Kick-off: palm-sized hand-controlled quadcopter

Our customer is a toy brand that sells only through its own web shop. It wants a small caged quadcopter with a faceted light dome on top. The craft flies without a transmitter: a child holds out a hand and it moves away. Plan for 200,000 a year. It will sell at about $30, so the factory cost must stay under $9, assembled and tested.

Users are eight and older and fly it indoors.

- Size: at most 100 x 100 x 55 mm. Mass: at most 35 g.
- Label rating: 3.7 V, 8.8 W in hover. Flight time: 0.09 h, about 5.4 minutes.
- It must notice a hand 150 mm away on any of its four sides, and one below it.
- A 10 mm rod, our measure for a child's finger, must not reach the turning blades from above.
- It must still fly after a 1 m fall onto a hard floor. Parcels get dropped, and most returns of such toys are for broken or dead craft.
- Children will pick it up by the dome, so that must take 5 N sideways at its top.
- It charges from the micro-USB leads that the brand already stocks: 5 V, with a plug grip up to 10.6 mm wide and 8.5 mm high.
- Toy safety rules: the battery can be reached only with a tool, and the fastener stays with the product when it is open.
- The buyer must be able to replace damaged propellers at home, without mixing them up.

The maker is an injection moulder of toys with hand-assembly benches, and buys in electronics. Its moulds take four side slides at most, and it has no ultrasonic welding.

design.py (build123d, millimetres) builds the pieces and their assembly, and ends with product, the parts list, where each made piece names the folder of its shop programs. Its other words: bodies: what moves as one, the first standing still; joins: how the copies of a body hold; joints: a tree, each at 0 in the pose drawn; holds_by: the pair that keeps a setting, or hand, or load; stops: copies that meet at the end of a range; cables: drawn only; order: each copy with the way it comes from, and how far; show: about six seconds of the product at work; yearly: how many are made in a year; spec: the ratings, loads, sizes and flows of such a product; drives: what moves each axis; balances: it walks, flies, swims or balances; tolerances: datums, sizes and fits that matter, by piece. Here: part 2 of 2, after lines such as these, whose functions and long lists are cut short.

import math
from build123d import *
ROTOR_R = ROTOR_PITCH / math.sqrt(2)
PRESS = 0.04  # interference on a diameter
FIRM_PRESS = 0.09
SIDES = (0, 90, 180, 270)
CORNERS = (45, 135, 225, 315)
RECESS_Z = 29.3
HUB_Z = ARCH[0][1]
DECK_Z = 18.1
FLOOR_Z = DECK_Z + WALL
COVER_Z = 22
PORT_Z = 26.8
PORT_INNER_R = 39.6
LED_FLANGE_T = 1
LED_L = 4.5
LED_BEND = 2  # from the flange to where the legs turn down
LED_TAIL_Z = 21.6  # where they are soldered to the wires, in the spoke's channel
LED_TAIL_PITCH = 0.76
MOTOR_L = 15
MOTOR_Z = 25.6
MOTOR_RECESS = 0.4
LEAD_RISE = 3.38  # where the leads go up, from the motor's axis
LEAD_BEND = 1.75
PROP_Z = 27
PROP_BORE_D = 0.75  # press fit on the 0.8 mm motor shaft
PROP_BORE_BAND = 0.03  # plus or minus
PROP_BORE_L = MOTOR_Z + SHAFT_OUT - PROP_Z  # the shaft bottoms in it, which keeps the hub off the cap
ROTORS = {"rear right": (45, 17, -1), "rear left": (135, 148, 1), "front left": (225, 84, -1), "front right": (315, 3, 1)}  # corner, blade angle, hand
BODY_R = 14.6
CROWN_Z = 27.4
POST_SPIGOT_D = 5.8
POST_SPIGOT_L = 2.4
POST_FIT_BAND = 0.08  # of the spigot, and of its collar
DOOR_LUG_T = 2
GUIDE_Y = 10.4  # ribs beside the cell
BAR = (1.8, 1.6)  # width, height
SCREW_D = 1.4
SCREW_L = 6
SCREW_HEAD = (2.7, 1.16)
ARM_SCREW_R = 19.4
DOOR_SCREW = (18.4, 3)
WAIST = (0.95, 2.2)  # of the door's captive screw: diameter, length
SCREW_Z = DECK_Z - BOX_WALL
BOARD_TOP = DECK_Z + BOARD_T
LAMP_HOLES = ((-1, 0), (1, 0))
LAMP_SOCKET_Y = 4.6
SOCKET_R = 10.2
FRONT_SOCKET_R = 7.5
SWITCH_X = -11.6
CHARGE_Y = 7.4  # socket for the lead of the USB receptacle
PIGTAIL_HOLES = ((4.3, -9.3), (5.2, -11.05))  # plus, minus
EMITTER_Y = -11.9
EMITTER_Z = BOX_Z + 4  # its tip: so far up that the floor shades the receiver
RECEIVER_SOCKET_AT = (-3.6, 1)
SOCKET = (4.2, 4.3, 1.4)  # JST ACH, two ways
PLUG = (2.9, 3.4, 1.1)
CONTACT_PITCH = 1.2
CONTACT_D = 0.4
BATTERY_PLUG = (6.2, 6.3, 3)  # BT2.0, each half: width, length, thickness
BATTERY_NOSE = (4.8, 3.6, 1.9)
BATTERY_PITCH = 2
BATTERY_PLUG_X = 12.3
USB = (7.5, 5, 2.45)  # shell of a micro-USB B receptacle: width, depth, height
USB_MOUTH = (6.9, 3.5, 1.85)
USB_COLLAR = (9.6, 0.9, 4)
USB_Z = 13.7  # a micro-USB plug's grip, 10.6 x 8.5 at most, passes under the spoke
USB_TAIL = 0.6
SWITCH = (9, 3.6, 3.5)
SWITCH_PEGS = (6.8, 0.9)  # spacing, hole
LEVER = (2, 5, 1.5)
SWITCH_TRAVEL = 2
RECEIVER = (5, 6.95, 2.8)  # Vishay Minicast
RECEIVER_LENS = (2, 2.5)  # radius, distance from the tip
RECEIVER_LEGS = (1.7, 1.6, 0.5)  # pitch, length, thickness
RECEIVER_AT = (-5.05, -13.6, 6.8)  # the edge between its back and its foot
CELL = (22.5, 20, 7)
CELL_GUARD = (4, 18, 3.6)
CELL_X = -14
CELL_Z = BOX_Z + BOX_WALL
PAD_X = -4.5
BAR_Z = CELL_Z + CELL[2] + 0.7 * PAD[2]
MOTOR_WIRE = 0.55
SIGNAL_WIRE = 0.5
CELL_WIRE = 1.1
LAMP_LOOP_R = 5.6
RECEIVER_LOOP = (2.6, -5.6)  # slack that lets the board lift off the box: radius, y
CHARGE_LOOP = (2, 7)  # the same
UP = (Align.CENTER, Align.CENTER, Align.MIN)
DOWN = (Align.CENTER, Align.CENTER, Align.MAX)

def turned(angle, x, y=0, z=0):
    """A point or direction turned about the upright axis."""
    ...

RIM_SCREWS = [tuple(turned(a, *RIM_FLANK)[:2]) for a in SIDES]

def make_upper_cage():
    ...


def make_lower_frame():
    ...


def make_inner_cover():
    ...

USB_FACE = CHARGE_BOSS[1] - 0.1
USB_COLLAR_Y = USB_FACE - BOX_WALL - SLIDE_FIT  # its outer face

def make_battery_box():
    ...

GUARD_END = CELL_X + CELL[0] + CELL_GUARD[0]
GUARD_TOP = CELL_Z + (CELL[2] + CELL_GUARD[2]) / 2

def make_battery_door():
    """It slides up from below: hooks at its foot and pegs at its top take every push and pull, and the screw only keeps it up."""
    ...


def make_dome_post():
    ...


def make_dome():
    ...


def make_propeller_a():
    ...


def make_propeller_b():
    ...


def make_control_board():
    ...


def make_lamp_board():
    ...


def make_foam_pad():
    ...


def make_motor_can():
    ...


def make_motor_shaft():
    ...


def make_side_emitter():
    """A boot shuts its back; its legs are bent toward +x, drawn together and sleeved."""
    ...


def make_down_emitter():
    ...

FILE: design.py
def make_receiver():
    """Its back lies on z = 0, its foot on y = 0, and its lens looks down."""
    width, length, thick = RECEIVER
    pitch, leg_l, leg_t = RECEIVER_LEGS
    with BuildPart() as receiver:
        Box(width, length, thick, align=(Align.CENTER, Align.MAX, Align.MAX))
        fillet(receiver.edges(), 0.3)
        with Locations((0, RECEIVER_LENS[1] - length, -thick)):
            Sphere(RECEIVER_LENS[0], arc_size2=0, align=None)
        with Locations(*[(k * pitch, 0, -thick / 2) for k in (-1, 0, 1)]):
            Box(leg_t, leg_l, leg_t, align=(Align.CENTER, Align.MIN, Align.CENTER))
    return receiver.part


PLUG_SEAT = SOCKET[2] - PLUG[2]
PLUG_FRONT = 2.3  # the mouth, from the middle of the pads


def ach_socket(poles):
    """Stands on z = 0; its plug goes in from above, and the wires leave toward +x."""
    wider = (poles - 2) * CONTACT_PITCH
    with BuildPart() as socket:
        with Locations((PLUG_FRONT, 0, 0)):
            Box(SOCKET[1], SOCKET[0] + wider, SOCKET[2], align=(Align.MAX, Align.CENTER, Align.MIN))
        with Locations((PLUG_FRONT, 0, PLUG_SEAT)):
            Box(PLUG[1], PLUG[0] + wider, PLUG[2], align=(Align.MAX, Align.CENTER, Align.MIN), mode=Mode.SUBTRACT)
        with Locations((0, 0, PLUG_SEAT)):
            with GridLocations(0, CONTACT_PITCH, 1, poles):
                Cylinder(CONTACT_D / 2, 0.8, align=UP)
    return socket.part


def ach_plug(poles):
    with BuildPart() as plug:
        with Locations((PLUG_FRONT, 0, PLUG_SEAT)):
            Box(PLUG[1], PLUG[0] + (poles - 2) * CONTACT_PITCH, PLUG[2], align=(Align.MAX, Align.CENTER, Align.MIN))
        chamfer(plug.edges().filter_by(Axis.X).group_by(Axis.Z)[0], 0.2)
        with Locations((0, 0, PLUG_SEAT)):
            with GridLocations(0, CONTACT_PITCH, 1, poles):
                Cylinder(CONTACT_D / 2 - 0.01, 0.9, align=UP, mode=Mode.SUBTRACT)
    return plug.part


def make_socket():
    return ach_socket(2)


def make_plug():
    return ach_plug(2)


def make_receiver_socket():
    return ach_socket(3)


def make_receiver_plug():
    return ach_plug(3)


def keyed_section(size, tight=0.0):
    """A half of the battery connector, on edge and seen along y; two cut corners key it."""
    with BuildSketch(Plane.XZ) as section:
        Rectangle(size[2] + tight, size[0] + tight)
        chamfer(section.vertices().group_by(Axis.X)[-1], 0.5)
    return section.sketch


def make_battery_socket():
    """On the board's pigtail; its mouth lies on y = 0 and faces -y."""
    with BuildPart() as socket:
        extrude(keyed_section(BATTERY_PLUG), amount=BATTERY_PLUG[1], dir=(0, 1, 0))
        extrude(keyed_section(BATTERY_NOSE), amount=BATTERY_NOSE[1], dir=(0, 1, 0), mode=Mode.SUBTRACT)
    return socket.part


def make_battery_plug():
    with BuildPart() as plug:
        extrude(keyed_section(BATTERY_PLUG), amount=BATTERY_PLUG[1], dir=(0, -1, 0))
        extrude(keyed_section(BATTERY_NOSE, PRESS), amount=BATTERY_NOSE[1], dir=(0, 1, 0))
    return plug.part


def make_charge_socket():
    """Micro-USB B receptacle with a collar that slides into a housing; its mouth lies on y = 0 and faces +y, its wide side +z."""
    with BuildPart() as socket:
        with Locations((0, USB_COLLAR_Y - USB_FACE, 0)):
            Box(*USB_COLLAR, align=(Align.CENTER, Align.MAX, Align.CENTER))
        for (width, depth, height), mode in ((USB, Mode.ADD), (USB_MOUTH, Mode.SUBTRACT)):
            with BuildSketch(Plane.XZ) as section:
                Rectangle(width, height)
                chamfer(section.vertices().group_by(Axis.Y)[0], 0.75)
            extrude(amount=depth, mode=mode)
        with Locations((0, -USB_MOUTH[1], 0.35)):  # tongue
            Box(5, 2.7, 0.6, align=(Align.CENTER, Align.MIN, Align.CENTER))
        with Locations(*[(s * 1.3, -USB[1], 0) for s in (-1, 1)]):  # solder tails: pin 5, GND, at -x and pin 1, VBUS, at +x
            Box(0.6, USB_TAIL, 0.3, align=(Align.CENTER, Align.MAX, Align.CENTER))
    return socket.part


def make_switch_body():
    """Stands on z = 0; the lever points to +x and slides along y."""
    length, width, height = SWITCH
    with BuildPart() as body:
        Box(width, length, height, align=UP)
        with Locations((width / 2, 0, height / 2)):
            Box(2, LEVER[0] + SWITCH_TRAVEL, LEVER[2] + 0.1, mode=Mode.SUBTRACT)
        with GridLocations(0, SWITCH_PEGS[0], 1, 2):
            Cylinder(SWITCH_PEGS[1] / 2 - 0.05, 0.5, align=DOWN)
        with Locations(*[(-width / 2, y, 0) for y in (-2.5, 0, 2.5)]):
            Box(1.8, 0.6, 0.25, align=(Align.MAX, Align.CENTER, Align.MIN))
    return body.part


def make_switch_lever():
    with BuildPart() as lever:
        with Locations((SWITCH[1] / 2 - 0.95, SWITCH_TRAVEL / 2, SWITCH[2] / 2)):
            Box(LEVER[1] + 0.95, LEVER[0], LEVER[2], align=(Align.MIN, Align.CENTER, Align.CENTER))
    return lever.part


def make_cell():
    with BuildPart() as cell:
        Box(*CELL, align=(Align.MIN, Align.CENTER, Align.MIN))
        fillet(cell.edges().filter_by(Axis.X), 0.3 * CELL[2])
        fillet(cell.faces().sort_by(Axis.X)[0].edges(), 0.8)
    return cell.part


def make_cell_guard():
    with BuildPart() as guard:
        with Locations((CELL[0], 0, CELL[2] / 2)):
            Box(*CELL_GUARD, align=(Align.MIN, Align.CENTER, Align.CENTER))
        fillet(guard.faces().sort_by(Axis.X)[-1].edges(), 0.5)
    return guard.part


def make_screw():
    head_d, head_h = SCREW_HEAD
    with BuildPart() as screw:
        with BuildSketch(Plane.XZ):
            Polygon((0, -SCREW_L), (0.15, -SCREW_L), (SCREW_D / 2, 0.8 * SCREW_D - SCREW_L), (SCREW_D / 2, 0), (head_d / 2, 0), (head_d / 2, 0.67),
                    (0.95, head_h), (0, head_h), align=None)
        revolve(axis=Axis.Z)
        with Locations((0, 0, head_h)):
            for angle in (0, 90):
                Box(1.5, 0.35, 0.6, rotation=(0, 0, angle), align=DOWN, mode=Mode.SUBTRACT)
    return screw.part


def make_door_screw():
    diameter, length = WAIST
    with BuildPart() as screw:
        add(make_screw())
        with BuildSketch(Plane.XY):
            Circle(SCREW_D)
            Circle(diameter / 2, mode=Mode.SUBTRACT)
        extrude(amount=-length, mode=Mode.SUBTRACT)
    return screw.part


def socket_radius(angle):
    return FRONT_SOCKET_R if angle == 270 else SOCKET_R


def under_board(x, y, facing):
    return Pos(x, y, DECK_Z) * Rot(0, 0, facing) * Rot(180, 0, 0)


SOCKET_PLACES = ([Rot(0, 0, a) * Pos(socket_radius(a), 0, BOARD_TOP) for a in CORNERS + SIDES]
                 + [Pos(0, LAMP_SOCKET_Y, BOARD_TOP) * Rot(0, 0, -90), under_board(0, CHARGE_Y, 90)])
MOTOR_PLACES = {hand: [Rot(0, 0, a) * Pos(ROTOR_R, 0, MOTOR_Z) for a, _, h in ROTORS.values() if h == hand] for hand in (-1, 1)}
PROP_PLACES = {hand: [Pos(*turned(a, ROTOR_R, 0, PROP_Z)) * Rot(0, 0, angle) for a, angle, h in ROTORS.values() if h == hand] for hand in (-1, 1)}
SCREW_PLACES = [Pos(*at) * Rot(180, 0, 0) for at in [turned(a, ARM_SCREW_R, 0, SCREW_Z) for a in CORNERS] + [(x, y, RECESS_Z) for x, y in RIM_SCREWS]]
BATTERY_PLUG_Z = GUARD_TOP + BATTERY_PLUG[0] / 2

if __name__ == "__main__":
    can, shaft, socket, plug, screw = make_motor_can(), make_motor_shaft(), make_socket(), make_plug(), make_screw()
    reverse_can, reverse_shaft = make_motor_can(), make_motor_shaft()
    propeller_a, propeller_b, side_emitter = make_propeller_a(), make_propeller_b(), make_side_emitter()
    assembly = Compound(children=[
        Location() * make_lower_frame(),  # Lower frame-1
        Location() * make_upper_cage(),  # Upper cage-1
        Location() * make_inner_cover(),  # Inner cover-1
        Location() * make_battery_box(),  # Battery box-1
        Location() * make_battery_door(),  # Battery door-1
        Location() * make_dome_post(),  # Dome post-1
        Pos(0, 0, HUB_Z) * make_dome(),  # Dome-1
        Pos(0, 0, HUB_Z) * make_lamp_board(),  # Lamp board-1
        Pos(0, 0, DECK_Z) * make_control_board(),  # Control board-1
        *[place * propeller_a for place in PROP_PLACES[-1]],  # Propeller A
        *[place * propeller_b for place in PROP_PLACES[1]],  # Propeller B
        *[place * can for place in MOTOR_PLACES[-1]],  # Motor can
        *[place * shaft for place in MOTOR_PLACES[-1]],  # Motor shaft
        *[place * reverse_can for place in MOTOR_PLACES[1]],  # Reverse motor can
        *[place * reverse_shaft for place in MOTOR_PLACES[1]],  # Reverse motor shaft
        *[Rot(0, 0, a) * Pos(PORT_INNER_R - LED_FLANGE_T, 0, PORT_Z) * Rot(0, 90, 0) * side_emitter for a in SIDES],  # Side emitter
        Pos(0, EMITTER_Y, EMITTER_Z + LED_L) * Rot(180, 0, 90) * make_down_emitter(),  # Down emitter-1
        Pos(*RECEIVER_AT) * make_receiver(),  # Receiver-1
        under_board(*RECEIVER_SOCKET_AT, -90) * make_receiver_socket(),  # Receiver socket-1
        under_board(*RECEIVER_SOCKET_AT, -90) * make_receiver_plug(),  # Receiver plug-1
        *[place * socket for place in SOCKET_PLACES],  # Socket
        *[place * plug for place in SOCKET_PLACES],  # Plug
        Pos(BATTERY_PLUG_X, 0, BATTERY_PLUG_Z) * make_battery_socket(),  # Battery socket-1
        Pos(BATTERY_PLUG_X, 0, BATTERY_PLUG_Z) * make_battery_plug(),  # Battery plug-1
        Pos(0, USB_FACE, USB_Z) * Rot(0, 180, 0) * make_charge_socket(),  # Charge socket-1
        under_board(SWITCH_X, 0, 180) * make_switch_body(),  # Switch body-1
        under_board(SWITCH_X, 0, 180) * make_switch_lever(),  # Switch lever-1
        Pos(CELL_X, 0, CELL_Z) * make_cell(),  # Cell-1
        Pos(CELL_X, 0, CELL_Z) * make_cell_guard(),  # Cell protection-1
        Pos(PAD_X, 0, CELL_Z + CELL[2]) * make_foam_pad(),  # Foam pad-1
        *[place * screw for place in SCREW_PLACES],  # Screw
        Pos(*DOOR_SCREW, DECK_Z - DOOR_LUG_T) * Rot(180, 0, 0) * make_door_screw(),  # Door screw-1
    ])


def lead(d, colour, angle, way, sleeve="pvc"):
    """A wire through points and directions that are given along +x, turned to its arm or spoke."""
    return {"d": d, "finish": f"{colour} {sleeve}", "through": [["frame", turned(angle, *at), turned(angle, *to)] for at, to in way]}


WIRE_Z = BOARD_TOP + PLUG_SEAT + PLUG[2] / 2
UNDER_WIRE_Z = DECK_Z - PLUG_SEAT - PLUG[2] / 2


def motor_way(s):
    """From the motor's end cap up the pod's groove, along the lane beside the island and into the plug."""
    rear, rise, bend = MOTOR_Z - MOTOR_L + MOTOR_RECESS, ROTOR_R - LEAD_RISE, LEAD_BEND
    return [((rise + 2 * bend, s * 0.4, rear), (0, 0, -1)), ((rise + bend, s * 0.28, rear - bend), (-1, 0, 0)), ((rise, s * 0.3, rear), (0, 0, 1)),
            ((rise, s * 0.3, DECK_Z), (0, 0, 1)), ((rise - bend, s * 0.45, DECK_Z + bend), (-1, s * 0.25, 0)),
            ((ARM_SCREW_R, s * 1.8, FLOOR_Z + 0.5), (-1, 0, 0)), ((SOCKET_R + PLUG_FRONT, s * CONTACT_PITCH / 2, WIRE_Z), (-1, 0, 0))]


def emitter_way(s, angle):
    """From a sleeved leg of the lamp along the spoke's channel, under its nibs, and into the plug."""
    leg, low = PORT_INNER_R - LED_FLANGE_T - LED_BEND, FLOOR_Z + 0.45
    return [((leg, s * LED_TAIL_PITCH / 2, LED_TAIL_Z), (0, 0, -1)), ((leg - LED_TAIL_Z + low, s * 0.35, low), (-1, 0, 0)),
            ((BODY_R + 1, s * 0.35, low), (-1, 0, 0)), ((socket_radius(angle) + PLUG_FRONT, s * 0.5, WIRE_Z), (-1, 0, 0))]


def lamp_way(s):
    """From the control board round a loop inside the cover's fence, which lets the cover lift 25 mm off the plug, and up the post to the lamp board."""
    x, mouth, low, bend = s * CONTACT_PITCH / 2, LAMP_SOCKET_Y - PLUG_FRONT, COVER_Z - 0.3, 2.3
    loop = [(turned(a, LAMP_LOOP_R - s * 0.3, 0, low), turned(a, 0, 1)) for a in (-45, 20, 90, 140)]
    return [((x, mouth, WIRE_Z), (0, -1, 0)), ((x / 2, -1.6, WIRE_Z + 0.8), (0.1, -1, 0.3)), *loop, ((-bend, s * 0.3, low), (1, 0, 0)),
            ((0, s * 0.3, low + bend), (0, 0, 1)), ((*LAMP_HOLES[s > 0], HUB_Z), (0, 0, 1))]


def receiver_way(k):
    """From a leg of the receiver up between two ribs of the box, and round a rising loop under the board into the plug."""
    x, y, top = RECEIVER_AT
    pitch, leg_l, leg_t = RECEIVER_LEGS
    lane, rise, run = x + 0.3 + k * 0.6, -GUIDE_Y - 1.3, BAR_Z + 1.2
    radius, middle = RECEIVER_LOOP[0] - k * 0.6, RECEIVER_LOOP[1]
    loop = [(Vector(turned(-a, -radius)) + (lane + radius, middle, run + 1.2 * a / 360), turned(-a, 0, 1)) for a in (*SIDES, 360)]
    return [((x + k * pitch, y + leg_l - 0.4, top - (RECEIVER[2] - leg_t) / 2), (0.3 - 0.5 * k, 0.6, 1)), ((lane, rise, top + 3), (0, 0, 1)), ((lane, rise, run - 2), (0, 0, 1)),
            ((lane, rise + 2, run), (0, 1, 0)), *loop, ((RECEIVER_SOCKET_AT[0] + k * CONTACT_PITCH, RECEIVER_SOCKET_AT[1] - PLUG_FRONT, UNDER_WIRE_Z), (0, 1, 0))]


def charge_way(s):
    """From a tail of the USB receptacle over the wall behind it, round a loop under the board and back into the plug.
    The receptacle lies wide side down, so the red lead, at -x, is on pin 1."""
    tail, run, mouth = USB_FACE - USB[1] - USB_TAIL / 2, BAR_Z + BAR[1] + 0.85, CHARGE_Y + PLUG_FRONT
    radius, middle = CHARGE_LOOP
    pin, far = s * CONTACT_PITCH / 2, -2 * radius - s * 0.3
    return [((s * 1.3, tail, USB_Z), (0, 0, 1)), ((s * 1.05, tail, run - 1.5), (-s * 0.35, 0, 1)), ((s * 0.45, tail - 1.5, run), (-s * 0.15, -1, 0)),
            ((s * 0.3, middle, run - 0.3), (0, -1, 0)), ((-radius, middle - radius - s * 0.3, run - 0.3), (-1, 0, 0)), ((far, middle, run - 0.3), (0, 1, 0)),
            ((far, mouth + 1, UNDER_WIRE_Z), (0, 1, 0)), (((far + pin) / 2, mouth + 1 + (pin - far) / 2, UNDER_WIRE_Z), (1, 0, 0)),
            ((pin, mouth + 1, UNDER_WIRE_Z), (0, -1, 0)), ((pin, mouth, UNDER_WIRE_Z), (0, -1, 0))]


def pigtail_way(s):
    """From the board across the top of the cell and in a half turn into the socket: 29 mm, so that the pair comes right out at the door."""
    (x, y), bend, end = PIGTAIL_HOLES[s > 0], 3.5, BATTERY_PLUG[1]
    z = BATTERY_PLUG_Z + s * BATTERY_PITCH / 2
    return [((x, y, DECK_Z), (0, 0, -1)), ((x + 0.9 + s * 0.15, y + bend, DECK_Z - bend), (0.2, 1, 0)), ((BATTERY_PLUG_X - 2 * bend + s * 0.3, end, z + 0.25), (0, 1, 0)),
            ((BATTERY_PLUG_X - bend, end + bend, z + 0.15), (1, 0, 0)), ((BATTERY_PLUG_X, end, z), (0, -1, 0))]


def cell_way(s):
    """From the cell's protection board along the door's hollow and in a half turn up into the plug."""
    face, bend, end = GUARD_END + CELL_WIRE / 2, 3.35, -BATTERY_PLUG[1]
    x, z = face + 0.75 + s * 0.55, BATTERY_PLUG_Z + s * BATTERY_PITCH / 2
    return [((face, 4, GUARD_TOP - CELL_GUARD[2] / 2 + s * 0.8), (0, -1, 0)), ((x, end, z - 2 * bend), (0, -1, 0)),
            (((x + BATTERY_PLUG_X) / 2 + (s + 1) * 0.2, end - bend, z - bend), (-0.25, 0, 1)), ((BATTERY_PLUG_X, end, z), (0, 1, 0))]


def copies(name, *numbers):
    return [f"{name}-{n}" for n in numbers]


def put(names, way, travel):
    return {"put": names, "from": way, "travel": travel}


ABOVE, BELOW = [0, 0, 1], [0, 0, -1]
FOUR = (1, 2, 3, 4)
PROPELLERS = ("Propeller A-1", "Propeller B-1", "Propeller A-2", "Propeller B-2")
CANS = ("Motor can-1", "Reverse motor can-1", "Motor can-2", "Reverse motor can-2")
SHAFTS = ("Motor shaft-1", "Reverse motor shaft-1", "Motor shaft-2", "Reverse motor shaft-2")
MOTOR = "coreless motor 6 x 15, shaft 0.8, 3.7 V, 70000 rpm, 0.9 ohm, 30 AWG leads"
CLOCKWISE = f"{MOTOR}, clockwise seen on the shaft, red plus and blue minus"
ANTICLOCKWISE = f"{MOTOR}, anticlockwise seen on the shaft, white plus and black minus"
POWER_SWITCH = "slide switch SPDT, surface mount, right angle, 9 x 3.6, 2 mm travel, lever 5, 0.3 A"
POUCH = "lithium polymer pouch cell 702025, 3.7 V, 220 mAh, 30C, 22 AWG leads, with a protection board that opens at 6 A and, by its own thermistor, when hot"
BLACK = "#26242a plastic"

product = {
    "name": "Hand-controlled caged quadcopter",
    "yearly": 200000,
    "pieces": {
        "Lower frame": {"folder": "lower_frame", "material": "PP", "finish": BLACK},
        "Upper cage": {"folder": "upper_cage", "material": "PP", "finish": BLACK},
        "Inner cover": {"folder": "inner_cover", "material": "PP", "finish": BLACK},
        "Battery box": {"folder": "battery_box", "material": "PP", "finish": BLACK},
        "Battery door": {"folder": "battery_door", "material": "PP", "finish": BLACK},
        "Dome post": {"folder": "dome_post", "material": "ABS", "finish": BLACK},
        "Dome": {"folder": "dome", "material": "PC", "finish": "translucent white plastic"},  # clear resin whose facets look white
        "Propeller A": {"folder": "propeller_a", "material": "PP", "finish": "#f8e010 plastic"},
        "Propeller B": {"folder": "propeller_b", "material": "PP", "finish": "#f8e010 plastic"},
        "Control board": {"folder": "control_board", "material": "FR4", "finish": "green solder mask"},
        "Lamp board": {"folder": "lamp_board", "material": "FR4", "finish": "white solder mask"},
        "Foam pad": {"folder": "foam_pad", "material": "foam", "finish": "grey foam"},
        "Motor can": {"bought": CLOCKWISE, "material": "steel, nickel plated", "finish": "nickel", "grams": 1.6},
        "Motor shaft": {"bought": CLOCKWISE, "material": "stainless steel", "finish": "steel", "grams": 0.087},
        "Reverse motor can": {"bought": ANTICLOCKWISE, "material": "steel, nickel plated", "finish": "nickel", "grams": 1.6},
        "Reverse motor shaft": {"bought": ANTICLOCKWISE, "material": "stainless steel", "finish": "steel", "grams": 0.087},
        "Side emitter": {"bought": "infrared LED 3 mm, 940 nm, 100 mA pulsed, 0.03 W mean, legs formed and sleeved, its back shut by black adhesive heat-shrink", "material": "epoxy",
                         "finish": "#1c1420 plastic", "grams": 0.09},
        "Down emitter": {"bought": "infrared LED 3 mm without flange, 940 nm, 20 mA, 0.03 W", "material": "epoxy", "finish": "#1c1420 plastic", "grams": 0.09},
        "Receiver": {"bought": "infrared receiver module TSOP38238, 38 kHz, 2.5 to 5.5 V, legs formed and cut", "material": "epoxy", "finish": "#1c181c plastic", "grams": 0.2},
        "Receiver socket": {"bought": "JST ACH socket BM03B-ACHSS, three poles, 2 A", "material": "LCP", "finish": "#e8e2d0 plastic", "grams": 0.04},
        "Receiver plug": {"bought": "JST ACH plug ACHR-03V-S, three poles, 2 A", "material": "PBT", "finish": "white plastic", "grams": 0.03},
        "Socket": {"bought": "JST ACH socket BM02B-ACHSS, two poles, 2 A", "material": "LCP", "finish": "#e8e2d0 plastic", "grams": 0.03},
        "Plug": {"bought": "JST ACH plug ACHR-02V-S, two poles, 2 A", "material": "PBT", "finish": "white plastic", "grams": 0.02},
        "Battery socket": {"bought": "BT2.0 socket on a 22 AWG pigtail, two poles, 9 A", "material": "PA6", "finish": "white plastic", "grams": 0.17},
        "Battery plug": {"bought": "BT2.0 plug, two poles, 9 A", "material": "PA6", "finish": "white plastic", "grams": 0.2},
        "Charge socket": {"bought": "micro-USB B receptacle with slide-in collar and two solder tails, 5 V, 1.8 A, 10000 matings", "material": "stainless steel", "finish": "steel", "grams": 0.22},
        "Switch body": {"bought": POWER_SWITCH, "material": "zinc steel", "finish": "zinc steel", "grams": 0.24},
        "Switch lever": {"bought": POWER_SWITCH, "material": "pom", "finish": "black plastic", "grams": 0.04},
        "Cell": {"bought": POUCH, "material": "foil pouch, lithium polymer", "finish": "silver foil", "grams": 5.7},
        "Cell protection": {"bought": POUCH, "material": "circuit board under polyimide tape", "finish": "yellow tape", "grams": 0.4},
        "Screw": {"bought": "TAPPING 1.4x6", "finish": "blackened steel"},
        "Door screw": {"bought": "captive pan-head screw for plastics 1.4 x 6, waisted", "material": "steel", "finish": "blackened steel", "grams": 0.09,
                       "threads": [{"male": True, "d": SCREW_D, "pitch": -0.63, "from": [0, 0, -WAIST[1]], "to": [0, 0, -SCREW_L]}]},
    },
    "bodies": {"frame": ["Lower frame-1"], **{f"{name} rotor": [shaft, prop] for name, shaft, prop in zip(ROTORS, SHAFTS, PROPELLERS)}, "lever": ["Switch lever-1"]},
    "joins": [
        ["Dome post-1", "Inner cover-1", "press"],  # with a bead behind the collar; it stays in when the cage comes off
        ["Dome-1", "Dome post-1", "glue"],
        ["Cell protection-1", "Cell-1", "solder"],  # to its tabs, as sold
        ["Foam pad-1", "Cell-1", "glue"],
        ["Receiver-1", "Battery box-1", "press"],
        ["Battery plug-1", "Battery socket-1", "press"],
        ["Receiver plug-1", "Receiver socket-1", "press"],
        *[[f"Plug-{n}", f"Socket-{n}", "press"] for n in range(1, 11)],
        *[[name, "Lower frame-1", "press"] for name in [*CANS, *copies("Side emitter", *FOUR)]],
        *[[prop, shaft, "press"] for prop, shaft in zip(PROPELLERS, SHAFTS)],
        *[[name, "Control board-1", "solder"] for name in copies("Socket", *range(1, 11)) + ["Receiver socket-1", "Switch body-1", "Down emitter-1"]],
    ],
    "joints": [
        *[{"name": name, "type": "hinge", "on": "frame", "moves": f"{name} rotor", "at": turned(a, ROTOR_R, 0, MOTOR_Z), "axis": ABOVE} for name, (a, _, _) in ROTORS.items()],
        {"name": "power", "type": "slide", "on": "frame", "moves": "lever", "at": [SWITCH_X - SWITCH[1] / 2, 0, DECK_Z - SWITCH[2] / 2], "axis": [0, -1, 0],
         "range": [0, SWITCH_TRAVEL], "holds_by": ["Switch body-1", "Switch lever-1"]},
    ],
    "stops": [{"joint": "power", "at": at, "between": ["Switch lever-1", "Switch body-1"]} for at in (0, SWITCH_TRAVEL)],
    # A motor has 0.5 mN m an ampere and 1.03 ohm with its leads, MOSFET and shunt; cell, protection and plug have 0.2 ohm for all four.
    # From a cell at 3.7 V a rotor reaches 38000 rpm, 0.41 mN m and 0.92 A: 45 gf for the four in free air, and 39 gf, 1.3 times the weight, in the cage.
    # It hovers at 33500 rpm on 2.4 A, for 5.5 minutes. The peak is that of the current limit, 1.4 A.
    "drives": [{"joint": name, "by": [can, shaft], "rated": 0.00041, "peak": 0.00064, "speed": 228000, "brake": False} for name, can, shaft in zip(ROTORS, CANS, SHAFTS)],
    "balances": True,
    # Rails: VBAT, 3.7 V from the cell, 2.4 A in hover, 3.8 A at full thrust and 5.7 A at the peak, by 22 AWG leads, the battery plug and the pigtail.
    #   The protection opens at 6 A, under the 6.6 A of the cell and the 9 A of the plug.
    #   VSW, the same behind the MOSFET Q5. The slide switch turns Q5 off: it is the stop, and cuts all four motors. So does a charging lead, through D12.
    #   +2V8, 15 mA from the regulator U3, for the controller U1 and the inertial sensor U2, and through 100 ohm and 4.7 uF for the receiver.
    #   VBUS, 5 V and 0.22 A from the USB receptacle by plug 10 to the charger U4. The red lamp shows that the lead is in, the green one that the cell is full.
    # Motors: from VSW through Q1 to Q4 (5.7 A, with flywheel diodes) on the four channels of timer 3, by plugs 1 to 4 (2 A) and the arms' channels.
    #   U1 reads a shunt under each MOSFET in every pulse, keeps each motor to 1.4 A, and stops all four when one stays there for 0.3 s.
    # Emitters: pulsed in turn from VSW by timers 1 and 2; the side ones with 55 to 85 mA through Q7 to Q10, by plugs 5 to 8 and the spokes' channels,
    #   the down one with 14 mA into an open-drain pin, on its own legs.
    # Receiver: by its three-pole plug under the board. Dome lamps: 40 mA from VSW through Q6, by plug 9 and the hollow post. There are no brakes or encoders.
    "cables": [
        *[lead(MOTOR_WIRE, colour, a, motor_way(s)) for a, _, hand in ROTORS.values() for s, colour in zip((-1, 1), ("white", "black") if hand > 0 else ("red", "blue"))],
        *[lead(SIGNAL_WIRE, "black", a, emitter_way(s, a)) for a in SIDES for s in (-1, 1)],
        *[lead(SIGNAL_WIRE, colour, 0, lamp_way(s)) for s, colour in ((-1, "red"), (1, "black"))],
        *[lead(SIGNAL_WIRE, colour, 0, receiver_way(k)) for k, colour in ((-1, "yellow"), (0, "black"), (1, "red"))],
        *[lead(SIGNAL_WIRE, colour, 0, charge_way(s)) for s, colour in ((-1, "red"), (1, "black"))],
        *[lead(CELL_WIRE, colour, 0, way(s), "fep") for way in (pigtail_way, cell_way) for s, colour in ((-1, "red"), (1, "black"))],
    ],
    "order": [
        {"put": ["Lower frame-1"]},
        *[{"put": [f"Side emitter-{n}"], "path": [turned(a, -6), [0, 0, 12]]} for n, a in zip(FOUR, SIDES)],
        *[put([can, shaft], ABOVE, 25) for can, shaft in zip(CANS, SHAFTS)],
        {"group": "board", "steps": [
            {"put": ["Control board-1"]},
            put(copies("Socket", *range(1, 10)), ABOVE, 5),
            put(["Socket-10", "Receiver socket-1", "Down emitter-1"], BELOW, 15),
            put(["Switch body-1", "Switch lever-1"], BELOW, 15),
            put(["Plug-10", "Receiver plug-1"], BELOW, 15)]},
        {"group": "core", "steps": [
            {"put": ["Battery box-1"]},
            put(["Receiver-1"], [0, -1, 0], 10),  # plug first, through its pocket
            put(["Charge socket-1"], ABOVE, 10),
            put(["@board"], ABOVE, 16)]},
        put(["@core"], BELOW, 25),
        put(copies("Plug", *range(1, 10)), ABOVE, 15),
        {"group": "top", "steps": [  # the lamp board's plug drops through the post and the cover as they are joined
            {"put": ["Dome post-1"]},
            put(["Lamp board-1"], ABOVE, 8),
            put(["Dome-1"], ABOVE, 8),
            put(["Inner cover-1"], BELOW, 10)]},
        put(["@top"], ABOVE, 15),
        put(copies("Screw", *FOUR), BELOW, 25),
        {"group": "cell", "steps": [{"put": ["Cell-1", "Cell protection-1"]}, put(["Foam pad-1"], ABOVE, 5)]},
        put(["@cell"], [1, 0, 0], 65),
        {"group": "plugs", "steps": [{"put": ["Battery socket-1"]}, put(["Battery plug-1"], [0, -1, 0], 6)]},  # joined outside the box
        {"put": ["@plugs"], "path": [[10, 0, 0], [0, 0, -20]]},
        put(["Battery door-1"], BELOW, 25),
        put(["Door screw-1"], BELOW, 25),
        put(list(PROPELLERS), ABOVE, 22),
        put(["Upper cage-1"], ABOVE, 20),
        put(copies("Screw", 5, 6, 7, 8), BELOW, 30),
    ],
    "show": [
        {"move": {"power": SWITCH_TRAVEL}, "seconds": 0.6},
        {"light": True, "seconds": 0.4},
        {"move": {name: hand * 720 for name, (_, _, hand) in ROTORS.items()}, "seconds": 1.5},
        {"move": {name: hand * 3600 for name, (_, _, hand) in ROTORS.items()}, "seconds": 2, "steady": True},
        {"move": {name: hand * (6480 if "front" in name else 5400) for name, (_, _, hand) in ROTORS.items()}, "seconds": 1.5, "steady": True},
    ],
    "tolerances": {
        **{name: {"features": [{"at": [PROP_BORE_D / 2, 0, PROP_BORE_L / 2], "size": [-PROP_BORE_BAND, PROP_BORE_BAND]}]} for name in ("Propeller A", "Propeller B")},
        "Inner cover": {"features": [{"at": [POST_SPIGOT_D / 2, 0, CROWN_Z - POST_SPIGOT_L / 2], "size": [-POST_FIT_BAND, 0]}]},
        "Dome post": {"features": [{"at": [(POST_SPIGOT_D + FIRM_PRESS) / 2, 0, CROWN_Z - POST_SPIGOT_L / 2], "size": [-POST_FIT_BAND / 2, POST_FIT_BAND / 2]}]},
    },
    "spec": {"size": [90, 90, 46], "grams": 30, "volts": 3.7, "watts": 8.8, "run_hours": 0.09},
}
